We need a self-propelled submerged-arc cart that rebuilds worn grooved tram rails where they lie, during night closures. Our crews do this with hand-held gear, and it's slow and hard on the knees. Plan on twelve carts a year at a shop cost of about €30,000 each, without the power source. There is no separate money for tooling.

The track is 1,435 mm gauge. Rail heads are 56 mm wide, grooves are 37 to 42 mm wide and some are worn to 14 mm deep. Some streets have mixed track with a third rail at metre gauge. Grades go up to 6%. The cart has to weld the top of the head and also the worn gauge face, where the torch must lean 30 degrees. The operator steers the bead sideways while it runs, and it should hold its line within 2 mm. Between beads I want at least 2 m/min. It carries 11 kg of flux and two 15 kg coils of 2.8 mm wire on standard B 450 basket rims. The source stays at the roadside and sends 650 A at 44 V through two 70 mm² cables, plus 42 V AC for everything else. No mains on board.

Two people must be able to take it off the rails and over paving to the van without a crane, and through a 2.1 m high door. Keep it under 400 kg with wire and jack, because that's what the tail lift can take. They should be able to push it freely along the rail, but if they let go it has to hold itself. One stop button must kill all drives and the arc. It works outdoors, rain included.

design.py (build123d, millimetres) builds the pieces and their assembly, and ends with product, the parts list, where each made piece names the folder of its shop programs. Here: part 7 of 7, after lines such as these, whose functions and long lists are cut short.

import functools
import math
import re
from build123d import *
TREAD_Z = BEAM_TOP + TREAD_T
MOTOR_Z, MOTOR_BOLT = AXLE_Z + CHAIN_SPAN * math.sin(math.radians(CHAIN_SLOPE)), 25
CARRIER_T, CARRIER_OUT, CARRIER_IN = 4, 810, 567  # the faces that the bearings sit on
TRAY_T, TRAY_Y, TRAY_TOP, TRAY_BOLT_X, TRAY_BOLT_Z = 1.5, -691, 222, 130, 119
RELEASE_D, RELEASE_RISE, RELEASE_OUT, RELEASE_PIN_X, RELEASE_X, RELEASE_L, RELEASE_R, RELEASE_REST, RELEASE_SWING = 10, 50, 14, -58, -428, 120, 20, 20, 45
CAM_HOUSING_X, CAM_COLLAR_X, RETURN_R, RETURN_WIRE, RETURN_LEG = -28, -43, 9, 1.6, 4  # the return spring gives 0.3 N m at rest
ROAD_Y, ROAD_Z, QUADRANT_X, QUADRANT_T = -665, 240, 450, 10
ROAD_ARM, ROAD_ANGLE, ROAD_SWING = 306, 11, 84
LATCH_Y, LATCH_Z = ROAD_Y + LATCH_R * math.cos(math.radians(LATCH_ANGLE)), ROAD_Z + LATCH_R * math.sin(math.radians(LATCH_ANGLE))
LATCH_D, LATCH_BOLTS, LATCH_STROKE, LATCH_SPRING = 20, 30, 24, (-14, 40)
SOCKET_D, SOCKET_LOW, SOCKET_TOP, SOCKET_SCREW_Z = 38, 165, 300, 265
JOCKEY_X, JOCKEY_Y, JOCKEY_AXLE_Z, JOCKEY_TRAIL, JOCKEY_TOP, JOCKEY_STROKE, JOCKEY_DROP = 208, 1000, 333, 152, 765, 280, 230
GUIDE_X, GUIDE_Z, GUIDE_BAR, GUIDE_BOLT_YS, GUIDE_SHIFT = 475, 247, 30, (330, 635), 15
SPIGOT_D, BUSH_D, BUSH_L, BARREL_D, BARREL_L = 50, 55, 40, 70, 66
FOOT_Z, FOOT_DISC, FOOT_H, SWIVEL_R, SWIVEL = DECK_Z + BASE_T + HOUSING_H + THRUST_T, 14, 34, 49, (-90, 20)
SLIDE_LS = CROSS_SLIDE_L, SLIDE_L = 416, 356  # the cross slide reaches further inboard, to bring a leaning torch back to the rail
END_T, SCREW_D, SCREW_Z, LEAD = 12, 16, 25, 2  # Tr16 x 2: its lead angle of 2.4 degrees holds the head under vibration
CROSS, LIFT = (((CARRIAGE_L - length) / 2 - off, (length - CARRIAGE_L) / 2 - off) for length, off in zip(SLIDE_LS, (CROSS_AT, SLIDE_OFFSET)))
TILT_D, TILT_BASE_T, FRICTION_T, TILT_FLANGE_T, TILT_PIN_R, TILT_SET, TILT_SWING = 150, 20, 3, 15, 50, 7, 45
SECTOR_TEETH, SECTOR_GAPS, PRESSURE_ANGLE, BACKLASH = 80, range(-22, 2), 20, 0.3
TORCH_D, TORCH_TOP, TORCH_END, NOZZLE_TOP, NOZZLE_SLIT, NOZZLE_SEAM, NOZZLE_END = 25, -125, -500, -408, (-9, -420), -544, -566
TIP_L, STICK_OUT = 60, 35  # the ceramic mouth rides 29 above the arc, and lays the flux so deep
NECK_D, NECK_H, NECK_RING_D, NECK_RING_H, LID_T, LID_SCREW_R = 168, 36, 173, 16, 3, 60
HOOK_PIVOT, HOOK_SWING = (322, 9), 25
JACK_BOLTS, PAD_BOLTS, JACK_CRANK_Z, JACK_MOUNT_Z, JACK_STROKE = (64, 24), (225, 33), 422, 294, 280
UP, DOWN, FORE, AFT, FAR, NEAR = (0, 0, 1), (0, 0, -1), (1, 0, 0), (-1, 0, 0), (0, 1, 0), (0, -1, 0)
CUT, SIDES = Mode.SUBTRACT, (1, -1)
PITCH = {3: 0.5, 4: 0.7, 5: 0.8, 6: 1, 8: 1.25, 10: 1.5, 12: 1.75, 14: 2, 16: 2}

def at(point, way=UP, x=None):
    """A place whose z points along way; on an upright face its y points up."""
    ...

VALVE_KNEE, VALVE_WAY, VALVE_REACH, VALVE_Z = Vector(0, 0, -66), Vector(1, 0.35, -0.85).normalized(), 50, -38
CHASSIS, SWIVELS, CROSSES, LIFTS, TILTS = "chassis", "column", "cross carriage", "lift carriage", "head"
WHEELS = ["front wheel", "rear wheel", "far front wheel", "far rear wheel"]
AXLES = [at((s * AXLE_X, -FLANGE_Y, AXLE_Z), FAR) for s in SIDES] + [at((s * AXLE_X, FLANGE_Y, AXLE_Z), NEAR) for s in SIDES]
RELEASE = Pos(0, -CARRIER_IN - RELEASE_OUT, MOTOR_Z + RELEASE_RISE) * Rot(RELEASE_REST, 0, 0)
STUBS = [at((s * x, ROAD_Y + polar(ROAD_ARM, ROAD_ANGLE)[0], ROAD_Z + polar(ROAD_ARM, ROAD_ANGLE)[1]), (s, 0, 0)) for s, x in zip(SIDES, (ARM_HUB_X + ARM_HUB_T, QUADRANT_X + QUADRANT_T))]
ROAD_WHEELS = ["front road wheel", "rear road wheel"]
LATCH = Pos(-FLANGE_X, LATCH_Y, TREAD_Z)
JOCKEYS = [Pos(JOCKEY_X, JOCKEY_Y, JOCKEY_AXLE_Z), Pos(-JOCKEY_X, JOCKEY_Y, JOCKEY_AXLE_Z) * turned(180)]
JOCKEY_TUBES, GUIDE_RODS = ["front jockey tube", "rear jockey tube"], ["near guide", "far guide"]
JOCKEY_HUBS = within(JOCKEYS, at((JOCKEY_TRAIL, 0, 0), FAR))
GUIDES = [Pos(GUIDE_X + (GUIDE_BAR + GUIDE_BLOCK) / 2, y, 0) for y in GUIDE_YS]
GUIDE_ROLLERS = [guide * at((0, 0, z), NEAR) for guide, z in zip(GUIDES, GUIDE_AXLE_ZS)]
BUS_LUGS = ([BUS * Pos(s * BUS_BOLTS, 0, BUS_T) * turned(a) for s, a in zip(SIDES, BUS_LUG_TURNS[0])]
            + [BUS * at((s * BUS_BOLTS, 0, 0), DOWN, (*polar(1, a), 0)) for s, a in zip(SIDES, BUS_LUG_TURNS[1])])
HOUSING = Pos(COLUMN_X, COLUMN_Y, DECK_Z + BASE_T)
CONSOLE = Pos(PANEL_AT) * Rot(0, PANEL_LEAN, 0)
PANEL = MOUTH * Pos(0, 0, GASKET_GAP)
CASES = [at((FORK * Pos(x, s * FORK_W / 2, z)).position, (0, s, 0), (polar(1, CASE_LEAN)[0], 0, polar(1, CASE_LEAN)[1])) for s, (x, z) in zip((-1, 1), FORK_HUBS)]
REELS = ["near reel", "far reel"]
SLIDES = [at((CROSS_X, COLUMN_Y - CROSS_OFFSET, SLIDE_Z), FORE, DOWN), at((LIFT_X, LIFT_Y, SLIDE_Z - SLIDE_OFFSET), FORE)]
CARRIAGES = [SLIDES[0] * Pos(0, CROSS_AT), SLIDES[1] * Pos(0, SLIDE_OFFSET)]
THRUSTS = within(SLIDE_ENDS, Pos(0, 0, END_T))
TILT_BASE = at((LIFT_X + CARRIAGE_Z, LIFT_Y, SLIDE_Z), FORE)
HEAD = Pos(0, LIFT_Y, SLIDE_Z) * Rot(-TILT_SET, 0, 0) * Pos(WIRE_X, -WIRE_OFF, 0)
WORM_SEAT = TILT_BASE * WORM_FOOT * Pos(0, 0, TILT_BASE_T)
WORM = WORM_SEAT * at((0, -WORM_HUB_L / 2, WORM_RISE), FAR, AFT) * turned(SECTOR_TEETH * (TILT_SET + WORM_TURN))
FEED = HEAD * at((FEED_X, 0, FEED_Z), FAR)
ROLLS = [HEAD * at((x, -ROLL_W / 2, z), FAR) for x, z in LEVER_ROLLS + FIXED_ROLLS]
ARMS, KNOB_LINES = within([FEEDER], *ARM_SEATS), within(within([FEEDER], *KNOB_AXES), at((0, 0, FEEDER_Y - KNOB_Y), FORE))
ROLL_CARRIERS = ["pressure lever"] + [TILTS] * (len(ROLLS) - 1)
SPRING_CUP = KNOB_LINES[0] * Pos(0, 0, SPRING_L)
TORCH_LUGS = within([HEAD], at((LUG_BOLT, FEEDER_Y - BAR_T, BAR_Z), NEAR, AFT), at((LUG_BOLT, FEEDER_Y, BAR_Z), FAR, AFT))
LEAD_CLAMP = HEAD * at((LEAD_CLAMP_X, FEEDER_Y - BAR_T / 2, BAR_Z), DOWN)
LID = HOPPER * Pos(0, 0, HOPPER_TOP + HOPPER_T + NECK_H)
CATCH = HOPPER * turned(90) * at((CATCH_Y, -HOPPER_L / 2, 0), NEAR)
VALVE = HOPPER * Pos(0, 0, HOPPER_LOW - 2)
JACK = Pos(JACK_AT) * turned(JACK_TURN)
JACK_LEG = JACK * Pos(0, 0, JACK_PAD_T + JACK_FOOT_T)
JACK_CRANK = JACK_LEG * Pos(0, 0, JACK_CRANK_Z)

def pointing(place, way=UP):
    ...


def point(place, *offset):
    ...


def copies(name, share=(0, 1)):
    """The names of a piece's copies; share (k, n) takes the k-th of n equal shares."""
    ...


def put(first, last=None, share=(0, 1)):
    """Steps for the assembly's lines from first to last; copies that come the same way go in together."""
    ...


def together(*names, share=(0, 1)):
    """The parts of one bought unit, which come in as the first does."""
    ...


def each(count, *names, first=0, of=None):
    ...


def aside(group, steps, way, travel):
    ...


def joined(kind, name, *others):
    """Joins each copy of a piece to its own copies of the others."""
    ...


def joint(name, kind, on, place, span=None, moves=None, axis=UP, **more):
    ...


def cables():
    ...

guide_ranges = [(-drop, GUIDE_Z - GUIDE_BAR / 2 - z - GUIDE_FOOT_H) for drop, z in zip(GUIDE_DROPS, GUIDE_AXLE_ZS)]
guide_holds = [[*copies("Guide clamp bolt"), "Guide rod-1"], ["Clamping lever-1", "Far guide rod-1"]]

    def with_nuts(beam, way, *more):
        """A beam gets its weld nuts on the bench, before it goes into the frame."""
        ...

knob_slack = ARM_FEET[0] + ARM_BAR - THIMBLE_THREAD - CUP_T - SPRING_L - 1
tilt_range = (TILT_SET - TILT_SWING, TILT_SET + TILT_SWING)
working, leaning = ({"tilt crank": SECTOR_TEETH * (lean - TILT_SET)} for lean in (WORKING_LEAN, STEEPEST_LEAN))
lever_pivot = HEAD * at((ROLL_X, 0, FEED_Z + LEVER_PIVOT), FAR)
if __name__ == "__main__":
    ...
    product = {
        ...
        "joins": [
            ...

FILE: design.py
            *joined("weld", "Guide block", "Guide bar"), ["Guide strip-1", "Guide block-1", "weld"], ["Guide plate-1", "Guide block-2", "weld"], *joined("weld", "Guide gusset", "Guide plate"),
            ["Guide rod-1", "Guide foot-1", "weld"], ["Far guide rod-1", "Guide foot-2", "weld"], *joined("press", "Guide axle", "Guide foot"),
            *joined("weld", "Handle side", "Crossbar", "Tie bar", "Handle brace"),
            *joined("weld", "Column", "Column foot", "Column cap"), *joined("weld", "Console arm", "Console arm plate", "Console post"), *joined("weld", "Console pad", "Console post"),
            *joined("weld", "Reel arm", "Reel arm plate", "Reel fork"), ["Crank arm-1", "Screw hub-2", "weld"], *joined("weld", "Tilt crank", "Worm shaft"),
            *joined("weld", "Head arm", "Tilt flange", "Gear plate", "Lead post"), *joined("weld", "Hopper back", "Hopper plate", "Hopper side", "Hopper front"),
            *joined("weld", "Hopper face", "Hopper side", "Hopper front", "Sight frame"), *joined("weld", "Hopper top", "Hopper back", "Hopper side", "Hopper front", "Hopper face", "Hopper neck", "Neck ring"),
            *joined("weld", "Hopper throat", "Hopper back", "Hopper side", "Hopper front", "Hopper face", "Hopper stub"), *joined("weld", "Screen bail", "Slag screen"),
            *joined("press", "Rail cap", "Side rail"), *joined("press", "Lever grip", "Road lever"), *joined("press", "Swivel bush", "Swivel housing"),
            ["Switch grip-1", "Handle side-1", "press"], ["Handle grip-1", "Handle side-2", "press"],
            *joined("press", "Lead nut", "Carriage"), *joined("press", "Cross pin", "Screw hub"),
            *joined("press", "Tray nut", "Chain tray"), ["Guide pin-1", "Guide rod-1", "press"],
            *joined("press", "Shell insert", "Console shell"), *joined("press", "Board insert", "Console shell"),  # pressed in hot
            *joined("press", "Flux hose", "Flux valve", "Flux nozzle"), *joined("press", "Tilt pin", "Tilt base"), *joined("press", "Worm pin", "Tilt worm"),
            *joined("press", "Drive bush", "Drive plate"), *joined("press", "Release pin", "Release cam"), *joined("press", "Guide roller bush", "Guide roller"),
            *joined("press", "Lever plug", "Road lever"), *joined("press", "Handle plug", "Handle side"), *joined("press", "Arm plug", "Console arm"),
            *joined("press", "Bus lug sleeve", "Bus lug"), *joined("press", "Torch lug sleeve", "Torch lug"),  # shrunk on by heat
            *[[f"{conduit}-1", f"{end}-{k + 1}", "crimp"] for k, conduit in enumerate(("Working conduit", "Spare conduit")) for end in ("Conduit end", "Conduit inlet")],
            *joined("clamp", "Torch clamp", "Contact tube"), *[[f"{side} grip ring-{k}", f"Drive post-{k + 2}", "press"] for side in ("Outer", "Inner") for k in (1, 2)],
            *joined("glue", "Column lamp lens", "Column lamp"), *joined("glue", "Torch lamp lens", "Torch lamp"), *joined("rests", "Slag screen", "Hopper top"),
            *joined("press", "Jockey knob", "Jockey crank"), *joined("press", "Jockey tyre", "Jockey rim"), *joined("press", "Jack grip", "Jack crank"), *joined("press", "Jack cover", "Jack tube"),
        ],
        "joints": [
            joint("travel", "hinge", CHASSIS, at((0, -CARRIER_IN, MOTOR_Z), FAR), moves="drive shaft"),
            *[joint(wheel, "hinge", CHASSIS, at(axle.position, FAR)) for wheel, axle in zip(WHEELS, AXLES)],
            joint("clutch release", "hinge", CHASSIS, RELEASE, (0, RELEASE_SWING), axis=FORE),
            joint("swivel", "hinge", CHASSIS, HOUSING, SWIVEL, SWIVELS, holds_by=["Swivel washer-1", "Column foot-1"]),
            joint("cross", "slide", SWIVELS, CARRIAGES[0], CROSS, CROSSES, FAR),
            joint("cross screw", "hinge", SWIVELS, THRUSTS[0]),
            # The lift's lower half brings a leaning torch down to the rail's gauge face; an upright torch meets the rail before that
            joint("lift", "slide", CROSSES, CARRIAGES[1], LIFT, LIFTS, FAR, after=leaning),
            joint("lift screw", "hinge", CROSSES, THRUSTS[1], [-360 / LEAD * end for end in LIFT[::-1]], after=leaning),
            joint("tilt", "hinge", LIFTS, TILT_BASE, tilt_range, TILTS, holds_by=["Friction disc-1", "Tilt flange-1"]),
            joint("tilt crank", "hinge", LIFTS, WORM, [-SECTOR_TEETH * end for end in tilt_range[::-1]]),
            joint("wire feed", "hinge", TILTS, FEED, moves="feed roll"),
            joint("pressure lever", "hinge", TILTS, lever_pivot, (-2, 0)),
            joint("pressure knob", "screw", TILTS, SPRING_CUP, (0, 360 * knob_slack / PITCH[8]), pitch=PITCH[8], holds_by=["Pressure knob-1", "Pressure thimble-1"]),
            joint("catch hook", "hinge", TILTS, CATCH * Pos(0, *HOOK_PIVOT), (0, HOOK_SWING), axis=FORE, holds_by=["Catch hook-1", "Lid catch-1"]),
            joint("lid", "slide", TILTS, LID, (0, 30), after={"catch hook": HOOK_SWING}, comes_out=True, lifts_off=True, holds_by="hand"),
            *[joint(f"roll {k + 1}", "hinge", carrier, roll) for k, (carrier, roll) in enumerate(zip(ROLL_CARRIERS, ROLLS))],
            joint("flux gate", "hinge", TILTS, VALVE * at((0, 0, VALVE_Z - 2), NEAR), (0, 90), holds_by=["Flux gate-1", "Flux valve-1"]),
            *[joint(reel, "hinge", SWIVELS, case, holds_by=[f"Brake washer-{k + 1}", f"Reel hub-{k + 1}"]) for k, (reel, case) in enumerate(zip(REELS, CASES))],
            joint("spring bolt", "slide", CHASSIS, LATCH, (0, LATCH_STROKE), axis=FORE),
            joint("road swing", "hinge", CHASSIS, at((0, ROAD_Y, ROAD_Z), FORE), (-ROAD_SWING, 0), "road arms", after={"spring bolt": LATCH_STROKE}, holds_by=["Spring bolt-1", "Quadrant-1"]),
            *[joint(wheel, "hinge", "road arms", stub) for wheel, stub in zip(ROAD_WHEELS, STUBS)],
            *[step for k, end in enumerate(("front", "rear")) for step in (
                joint(JOCKEY_TUBES[k], "turn-slide", CHASSIS, JOCKEYS[k], range={"slide": [-JOCKEY_DROP, 0], "turn": sorted([0, 90 * SIDES[k]])}, holds_by=[f"Jockey screw-{k + 1}", f"Jockey tube-{k + 1}"]),
                joint(f"{end} jockey leg", "slide", JOCKEY_TUBES[k], JOCKEYS[k], (-JOCKEY_STROKE, 0), holds_by=[f"Jockey tube-{k + 1}", f"Jockey leg-{k + 1}"]),
                joint(f"{end} jockey crank", "hinge", JOCKEY_TUBES[k], JOCKEYS[k]), joint(f"{end} jockey wheel", "hinge", f"{end} jockey leg", JOCKEY_HUBS[k]))],
            *[step for k, guide in enumerate(GUIDE_RODS) for step in (
                joint(guide, "slide", CHASSIS, GUIDES[k] * Pos(0, 0, GUIDE_Z), guide_ranges[k], holds_by=guide_holds[k]), joint(f"{guide} roller", "hinge", guide, GUIDE_ROLLERS[k]))],
            joint("jack stand", "slide", CHASSIS, JACK, (0, 100), loose=True),  # it stands beside the cart until it is pinned on the spigot
            joint("jack", "slide", "jack stand", JACK_LEG, (0, JACK_STROKE), "jack tube", holds_by=["Jack tube-1", "Jack leg-1"]),
            joint("jack crank", "hinge", "jack tube", JACK_CRANK, axis=FAR),
        ],
        "stops": [
            *[{"joint": "swivel", "at": end, "between": ["Column foot-1", "Swivel screw-1"]} for end in SWIVEL],
            *[{"joint": slide, "at": end, "between": [f"Carriage-{k}", f"{piece}-{k}"]} for k, slide, ends in ((1, "cross", CROSS), (2, "lift", LIFT)) for end, piece in zip(ends, ("Slide cap", "Slide end"))],
            *[{"joint": "tilt", "at": TILT_SET + s * TILT_SWING, "between": ["Tilt flange-1", "Tilt pin-1"]} for s in SIDES],
            {"joint": "pressure knob", "at": 0, "between": ["Pressure knob-1", "Pressure thimble-1"]},
            *[{"joint": guide, "at": end, "between": [piece, f"Guide block-{k + 1}"]} for k, (guide, stop) in enumerate(zip(GUIDE_RODS, ("Guide pin-1", "Guide collar-1")))
              for end, piece in zip(guide_ranges[k], (stop, f"Guide foot-{k + 1}"))],
            *[{"joint": "road swing", "at": end, "between": [piece, "Stop pin-1"]} for end, piece in ((-ROAD_SWING, "Edge strip-1"), (0, "Nose block-2"))],
        ],
        "couples": [
            *[{"follows": WHEELS[k], "drive": "travel", "between": [f"Axle sprocket-{k + 1}", f"Drive sprocket-{2 - k}"], "belt": f"Chain-{k + 1}"} for k in range(2)],
            {"follows": "cross screw", "drive": "cross", "ratio": -360 / LEAD, "between": ["Cross lead screw-1", "Lead nut-1"], "unit": True},
            {"follows": "lift", "drive": "lift screw", "ratio": -LEAD / 360, "between": ["Lead nut-2", "Lead screw-1"]},
            {"follows": "tilt", "drive": "tilt crank", "ratio": -1 / SECTOR_TEETH, "between": ["Tilt flange-1", "Tilt worm-1"]},
            *[{"follows": f"{end} jockey crank", "drive": f"{end} jockey leg", "ratio": -120, "between": [f"Jockey crank-{k + 1}", f"Jockey leg-{k + 1}"], "unit": True} for k, end in enumerate(("front", "rear"))],
            {"follows": "jack crank", "drive": "jack", "ratio": 120, "between": ["Jack crank-1", "Jack tube-1"], "unit": True},
        ],
        "rolls": {"along": FORE, "wheels": [[wheel, copy] for wheel, copy in zip(WHEELS, copies("Rail wheel"))], "driven_by": "front wheel"},
        "digs": copies("Guide roller"),  # in a worn groove they run deeper than the wheels' flanges
        "springs": [{"copy": "Pressure spring-1", "from": ["pressure lever", point(KNOB_LINES[0], 0, 0, 0)], "to": ["pressure knob", point(SPRING_CUP, 0, 0, 0)]},
                    {"copy": "Return spring-1", "from": ["clutch release", point(RELEASE, CAM_COLLAR_X - RETURN_LEG, 0, RETURN_R)], "to": [CHASSIS, point(RELEASE, CAM_HOUSING_X + RETURN_LEG, 0, RETURN_R)]},
                    {"copy": "Latch spring-1", "from": ["spring bolt", point(LATCH, LATCH_SPRING[0], 0, LATCH_Z - TREAD_Z)], "to": [CHASSIS, point(LATCH, LATCH_SPRING[1], 0, LATCH_Z - TREAD_Z)]}],
        "drives": [  # each holds by its self-locking worm or screw, and has no brake besides
            {"joint": "travel", "by": ["Travel motor-1", "Travel motor shaft-1"], "rated": 50, "peak": 90, "speed": 32, "brake": True},
            {"joint": "cross", "by": ["Slide motor-1", "Slide motor shaft-1"], "rated": 1500, "peak": 2000, "speed": 4, "brake": True},
            {"joint": "wire feed", "by": ["Feed motor-1", "Feed motor shaft-1"], "rated": 10, "peak": 20, "speed": 390, "brake": True},
        ],
        "tools": [{"on": "Contact tip-1", "at": point(HEAD, 0, 0, TORCH_END - TIP_L), "payload_kg": 11}],  # the flux, which lies in the hopper and not at the tip
        # Supply: the bundle, clamped on the rear beam, brings the welding current (650 A, 44 V DC) to the bus bar. Its control cable plugs into the deck box with 42 V AC, 16 A,
        #   the source's start and set value pairs, and the work sense lead from the return clamp on the rail. No mains comes on board.
        #   Converter and drives lose about 30 W, through the box's floor into the tread plate.
        # 58 V DC from the converter (68 V at the highest supply): through the safety contactor to the feed drive (38 V, 10 A peak), and by the sleeved lead to the feed motor and its encoder.
        # 24 V DC, 15 A from the converter: through the contactor to the travel drive (10 A peak), and under the deck to the travel motor; to the isolating amplifier;
        #   by the power link to the control board (5 A fuse), which gives 5 V to display, knobs and the travel and cross encoders.
        # Arc voltage: from the bus bar through a 0.5 A fuse, and from the rail, to the isolating amplifier. No conductor joins the welding circuit to the board.
        # Control board, by the console's glands in turn: lamps and pointer (2.3 A, J7); signal link (J10: set value, direction and run for each drive, the source's set value, arc voltage);
        #   clutch (coil 0.5 A, J6; its monitoring contact and, by its terminal box, the switch grip, J14); travel encoder (J8); cross motor with encoder (bridge, 2 A, J4, J9); its two limit switches, which also home it (J13);
        #   power link (supply J1, contactor coil J3, the weld relay's floating contact J5, in series with the contactor's third pole).
        #   The stop button (J2) cuts the contactor's coil, the bridge, the weld relay and the clutch, which then springs in and holds the cart by the worm.
        #   The clutch's coil is fed through the switch grip, so the cart rolls free only while that is held; the weld relay through the monitoring contact, so it welds only with the teeth in.
        #   The three set values leave the board as steady 0 to 5 V: each passes a two-pole filter (7 mV of ripple), a buffer, a series resistor and a suppressor.
        # Each line below is a whole cable, with all its cores
        "cables": cables(),
        "order": [
            # Screws in tapped holes and weld nuts go in with medium threadlocker, but for those that set something or carry welding current
            *with_nuts("Front beam-1", FORE), *put("Wheel carrier", "Cross member"), *with_nuts("Rear beam-1", AFT), *with_nuts("End beam-1", NEAR, *put("Doubler")), *with_nuts("End beam-2", FAR),
            *put("Stop pin", "Jockey bracket"),
            *aside("side rail", put("Side rail", "Slot nut"), NEAR, 60), *put("Side rail bolt", "Bracket screw"),
            *aside("spigot", put("Spigot plate", "Jack spigot"), NEAR, 40), *put("Spigot washer", "Lifting eye"),
            *aside("base plate", put("Base plate", "Base gusset"), UP, 30), *put("Base washer", "Deck gland"),
            *together("Travel motor", "Travel motor shaft"), *put("Clutch key"), *together("Clutch coil", "Clutch rotor", "Release cam", "Return spring"), *put("Clutch screw", "Drive key"),
            {"put": ["Drive sprocket-1"], "from": NEAR, "travel": 80}, {"put": ["Drive sprocket-2"], "from": NEAR, "travel": 55}, *put("Drive set screw", "Release pin"),
            {"group": "drive plate", "steps": put("Drive plate", "Inner grip ring")}, {"put": ["@drive plate"], "path": [[0, -30, 0], [0, 0, -200]]}, *put("Post washer", "Post nut"),
            *[step for k in range(4) for step in aside(WHEELS[k], [
                *put("Axle", "Wheel set screw", (k, 4)),
                *([*put("Axle key", share=(k, 2)), {"put": [f"Axle sprocket-{k + 1}"], "from": FAR, "travel": 100}, *put("Sprocket set screw", share=(k, 2))] if k < 2 else []),
                *each(2, "Axle bearing", "Axle bearing insert", first=2 * k, of=8), *put("Axle insert screw", share=(k, 4))], DOWN, 200)],
            *put("Axle bearing bolt", "Axle bearing nut"), *[{"put": [chain], "in_place": "opened"} for chain in copies("Chain")],
            *put("Road shaft"), *each(2, "Road bearing", "Road bearing insert"), *put("Road bearing washer", "Skirt screw"),
            *aside("chain tray", put("Chain tray", "Tray nut"), DOWN, TRAY_TOP), *put("Tray bolt"),
            *together("Spring bolt body", "Spring bolt", "Latch spring"), *put("Spring bolt screw", "Spring bolt nut"),
            *aside("front arm", put("Road arm") + put("Stub axle", share=(0, 2)), FORE, 30),
            *aside("rear arm", put("Quadrant", "Quadrant hub") + put("Stub axle", share=(1, 2)) + put("Road lever", "Lever grip"), AFT, 30),
            *each(2, "Road rim", "Road tyre"), *[step for k in range(4) for step in put("End washer", share=(k, 5))], *put("Road end bolt"),
            *put("Guide spacer"), *aside("guide bar", put("Guide bar", "Guide gusset"), FORE, 60), *put("Guide bolt", "Guide nut"),
            *[step for k, rod in enumerate(("Guide rod", "Far guide rod")) for step in aside(f"guide {k + 1}", [
                *put("Guide foot", share=(k, 2)), *put(rod), *aside(f"roller {k + 1}", put("Guide roller", "Guide roller bush", (k, 2)), DOWN, 50),
                *put("Guide axle", share=(k, 2))], DOWN, 155)], *put("Guide pin", "Clamping lever"),
            *put("Bus stand", "Insulator nut"),
            *aside("bus bar", [*put("Bus bar"), *[step for k in range(4) for step in aside(f"bus lug {k + 1}", put("Bus lug", "Bus lug sleeve", (k, 4)), pointing(BUS_LUGS[k]), 20)],
                               *put("Bus lug washer", "Bus lug nut")], UP, 50), *put("Bus bar screw"), *put("Sense fuse", "Box lid screw"),
            *each(2, "Jockey clamp", "Jockey tube", "Jockey leg", "Jockey crank", "Jockey knob", "Jockey rim", "Jockey tyre"), *put("Jockey screw", "Jockey nut"),
            *aside("handle", put("Handle side", "Handle grip"), UP, SOCKET_TOP - SOCKET_LOW + 5), *put("Handle bolt"),
            *aside("swivel housing", put("Swivel housing", "Swivel bush"), UP, BARREL_L + 5), *put("Housing screw", "Thrust washer"),
            *aside("column", put("Column foot") + put("Column", "Column cap"), UP, 120), *put("Swivel washer", "Swivel screw"), *put("Column eye", "Slide clamp bolt"),
            *aside("console arm", put("Console arm plate") + put("Console arm", "Console pad"), FAR, 40), *put("Collar plate", "Collar bolt"), *put("Arm plug", "Clip screw"),
            *aside("console shell", put("Console shell", "Board insert"), pointing(CONSOLE), 20), *put("Console washer", "Gland nut"),
            *[{"put": [f"Console cover-{k + 1}"], "from": way, "travel": 10} for k, way in enumerate((NEAR, FAR))], *put("Cover screw", "Panel gasket"),
            *aside("panel", put("Console panel", "Panel nut"), pointing(PANEL), 60), *put("Panel screw"),
            *aside("reel arm", put("Reel arm plate") + put("Reel arm", "Reel fork"), AFT, 40), *put("Lamp plate", "Top clamp bolt"), *put("Reel case", "Reel hub"),
            *each(2, "Reel", "Reel stud"), *put("Wire coil", "Brake knob"),
            *[step for k, (body, *rails, screw) in enumerate((("Cross slide body", "Cross rail", "Cross rail screw", "Cross lead screw"), ("Slide body", "Profile rail", "Rail screw", "Lead screw"))) for step in [
                *put(body), *put("Slide screw", share=(k, 2)), *put(*rails), *put("Slide cap", "Slide cap screw", (k, 2)), *([] if k else put("Limit switch")),
                *aside(f"carriage {k + 1}", put("Carriage", "Nut set screw", (k, 2)) + put(screw), pointing(SLIDES[k], FAR), SLIDE_LS[k] + 20),
                *put("Slide end", "Slide end screw", (k, 2)), *together("Thrust bearing", "Thrust bearing core", share=(k, 2)), *put("Bearing boss", share=(k, 2)),
                *([*put("Boss screw"), *aside("crank", put("Screw hub", share=(1, 2)) + put("Crank arm", "Crank handle"), UP, 40)] if k else put("Screw hub", share=(0, 2))), *put("Cross pin", share=(k, 2)),
                *([] if k else [*put("Motor spacer"), *aside("slide motor", put("Motor plate") + together("Slide motor", "Slide motor shaft") + put("Slide motor screw"), FAR, 30),
                                *put("Motor plate screw", "Hub set screw")])]],
            *aside("tilt base", put("Tilt base") + put("Tilt pin"), FORE, 30), *put("Tilt base screw"), *put("Pin sleeve", "Friction disc"),
            *aside("head arm", put("Tilt flange") + put("Head arm", "Gear plate"), FORE, 30), *put("Tilt sleeve", "Tilt bolt"),
            *aside("tilt drive", [*put("Worm bracket", "Worm washer"), *aside("worm crank", put("Worm shaft", "Tilt crank handle"), pointing(WORM), 105), *put("Worm pin")], pointing(WORM_SEAT, FORE), 60),
            *put("Worm bracket washer", "Worm bracket screw"),  # the teeth are greased
            *together("Feed motor", "Feed motor shaft"), *put("Feed motor bolt", "Roll disc"), *put("End washer", share=(4, 5)), *put("Feed roll screw", "Roll spacer"),
            *together("Roll core", "Roll"), *each(len(ROLLS) - 1, "Vee roll core", "Vee roll"), *put("Lever roll screw", "Pressure knob"),
            *aside("straightener knob", put("Straightener knob", "Straightener nut"), pointing(KNOB_LINES[1]), 45), *put("Straightener screw", "Torch clamp screw"),
            *aside("torch", put("Contact tube", "Torch liner"), pointing(HEAD, DOWN), 90), *put("Pinch screw", "Current bar screw"),
            *[step for k in range(2) for step in aside(f"torch lug {k + 1}", put("Torch lug", "Torch lug sleeve", (k, 2)), pointing(TORCH_LUGS[k]), 20)], *put("Torch lug washer", "Lead clamp cover"),
            *aside("pointer", put("Pointer bracket", "Pointer nut"), pointing(LEAD_CLAMP), 20), *put("Lead clamp bolt", "Lamp nut"),
            *together("Column lamp", "Column lamp lens"), *together("Torch lamp", "Torch lamp lens"), *put("Lamp pivot", "Collar screw"), *together("Flux nozzle", "Nozzle mouth"), *put("Nozzle screw"),
            *aside("hopper", put("Hopper plate") + put("Hopper back", "Sight frame") + put("Hopper top", "Hopper stub") + put("Sight glass", "Sight nut"), pointing(HEAD, NEAR), 40), *put("Hopper bolt"),
            *aside("screen", put("Slag screen", "Screen bail"), pointing(LID), NECK_H + 2), *aside("lid", put("Lid plug", "Lid screw"), pointing(LID), 20), *together("Lid catch", "Catch hook"), *put("Catch screw"),
            *together("Flux valve", "Flux gate"), *put("Valve set screw"), {"put": ["Flux hose-1"], "in_place": "threaded"},  # bent and pushed into its two sockets
            *put("Jack foot", "Pad nut"), *together("Jack leg", "Jack tube", "Jack cover", "Jack crank", "Jack grip"), *put("Jack bolt", "Jack pin"),
        ],
        "show": [
            {"move": {"lift screw": 2880, "cross": -10, "far guide": -90, "flux gate": 90}, "seconds": 0.8},
            {"move": {"travel": 180, "wire feed": 720, "far reel": 100, "far guide roller": -630}, "seconds": 1.6, "steady": True},
            {"move": {**working, "swivel": SWIVEL[1], "cross": 67, "lift screw": 0, "flux gate": 0}, "seconds": 1.3}, {"move": {"lift screw": 19440, "flux gate": 90}, "seconds": 0.8},
            {"move": {"travel": 360, "wire feed": 1440, "far reel": 200, "far guide roller": -1260}, "seconds": 1.6, "steady": True},
        ],
        "spec": {"grams": 290000, "volts": 42,
                 "flows": [{"of": "flux", "bar": 0, "in": point(VALVE, 0, 0, -8), "out": point(HEAD, 0, 10, NOZZLE_END + 8), "open": {"flux gate": 90}, "shut": {"flux gate": 0}, "bore": 9}]},
    }
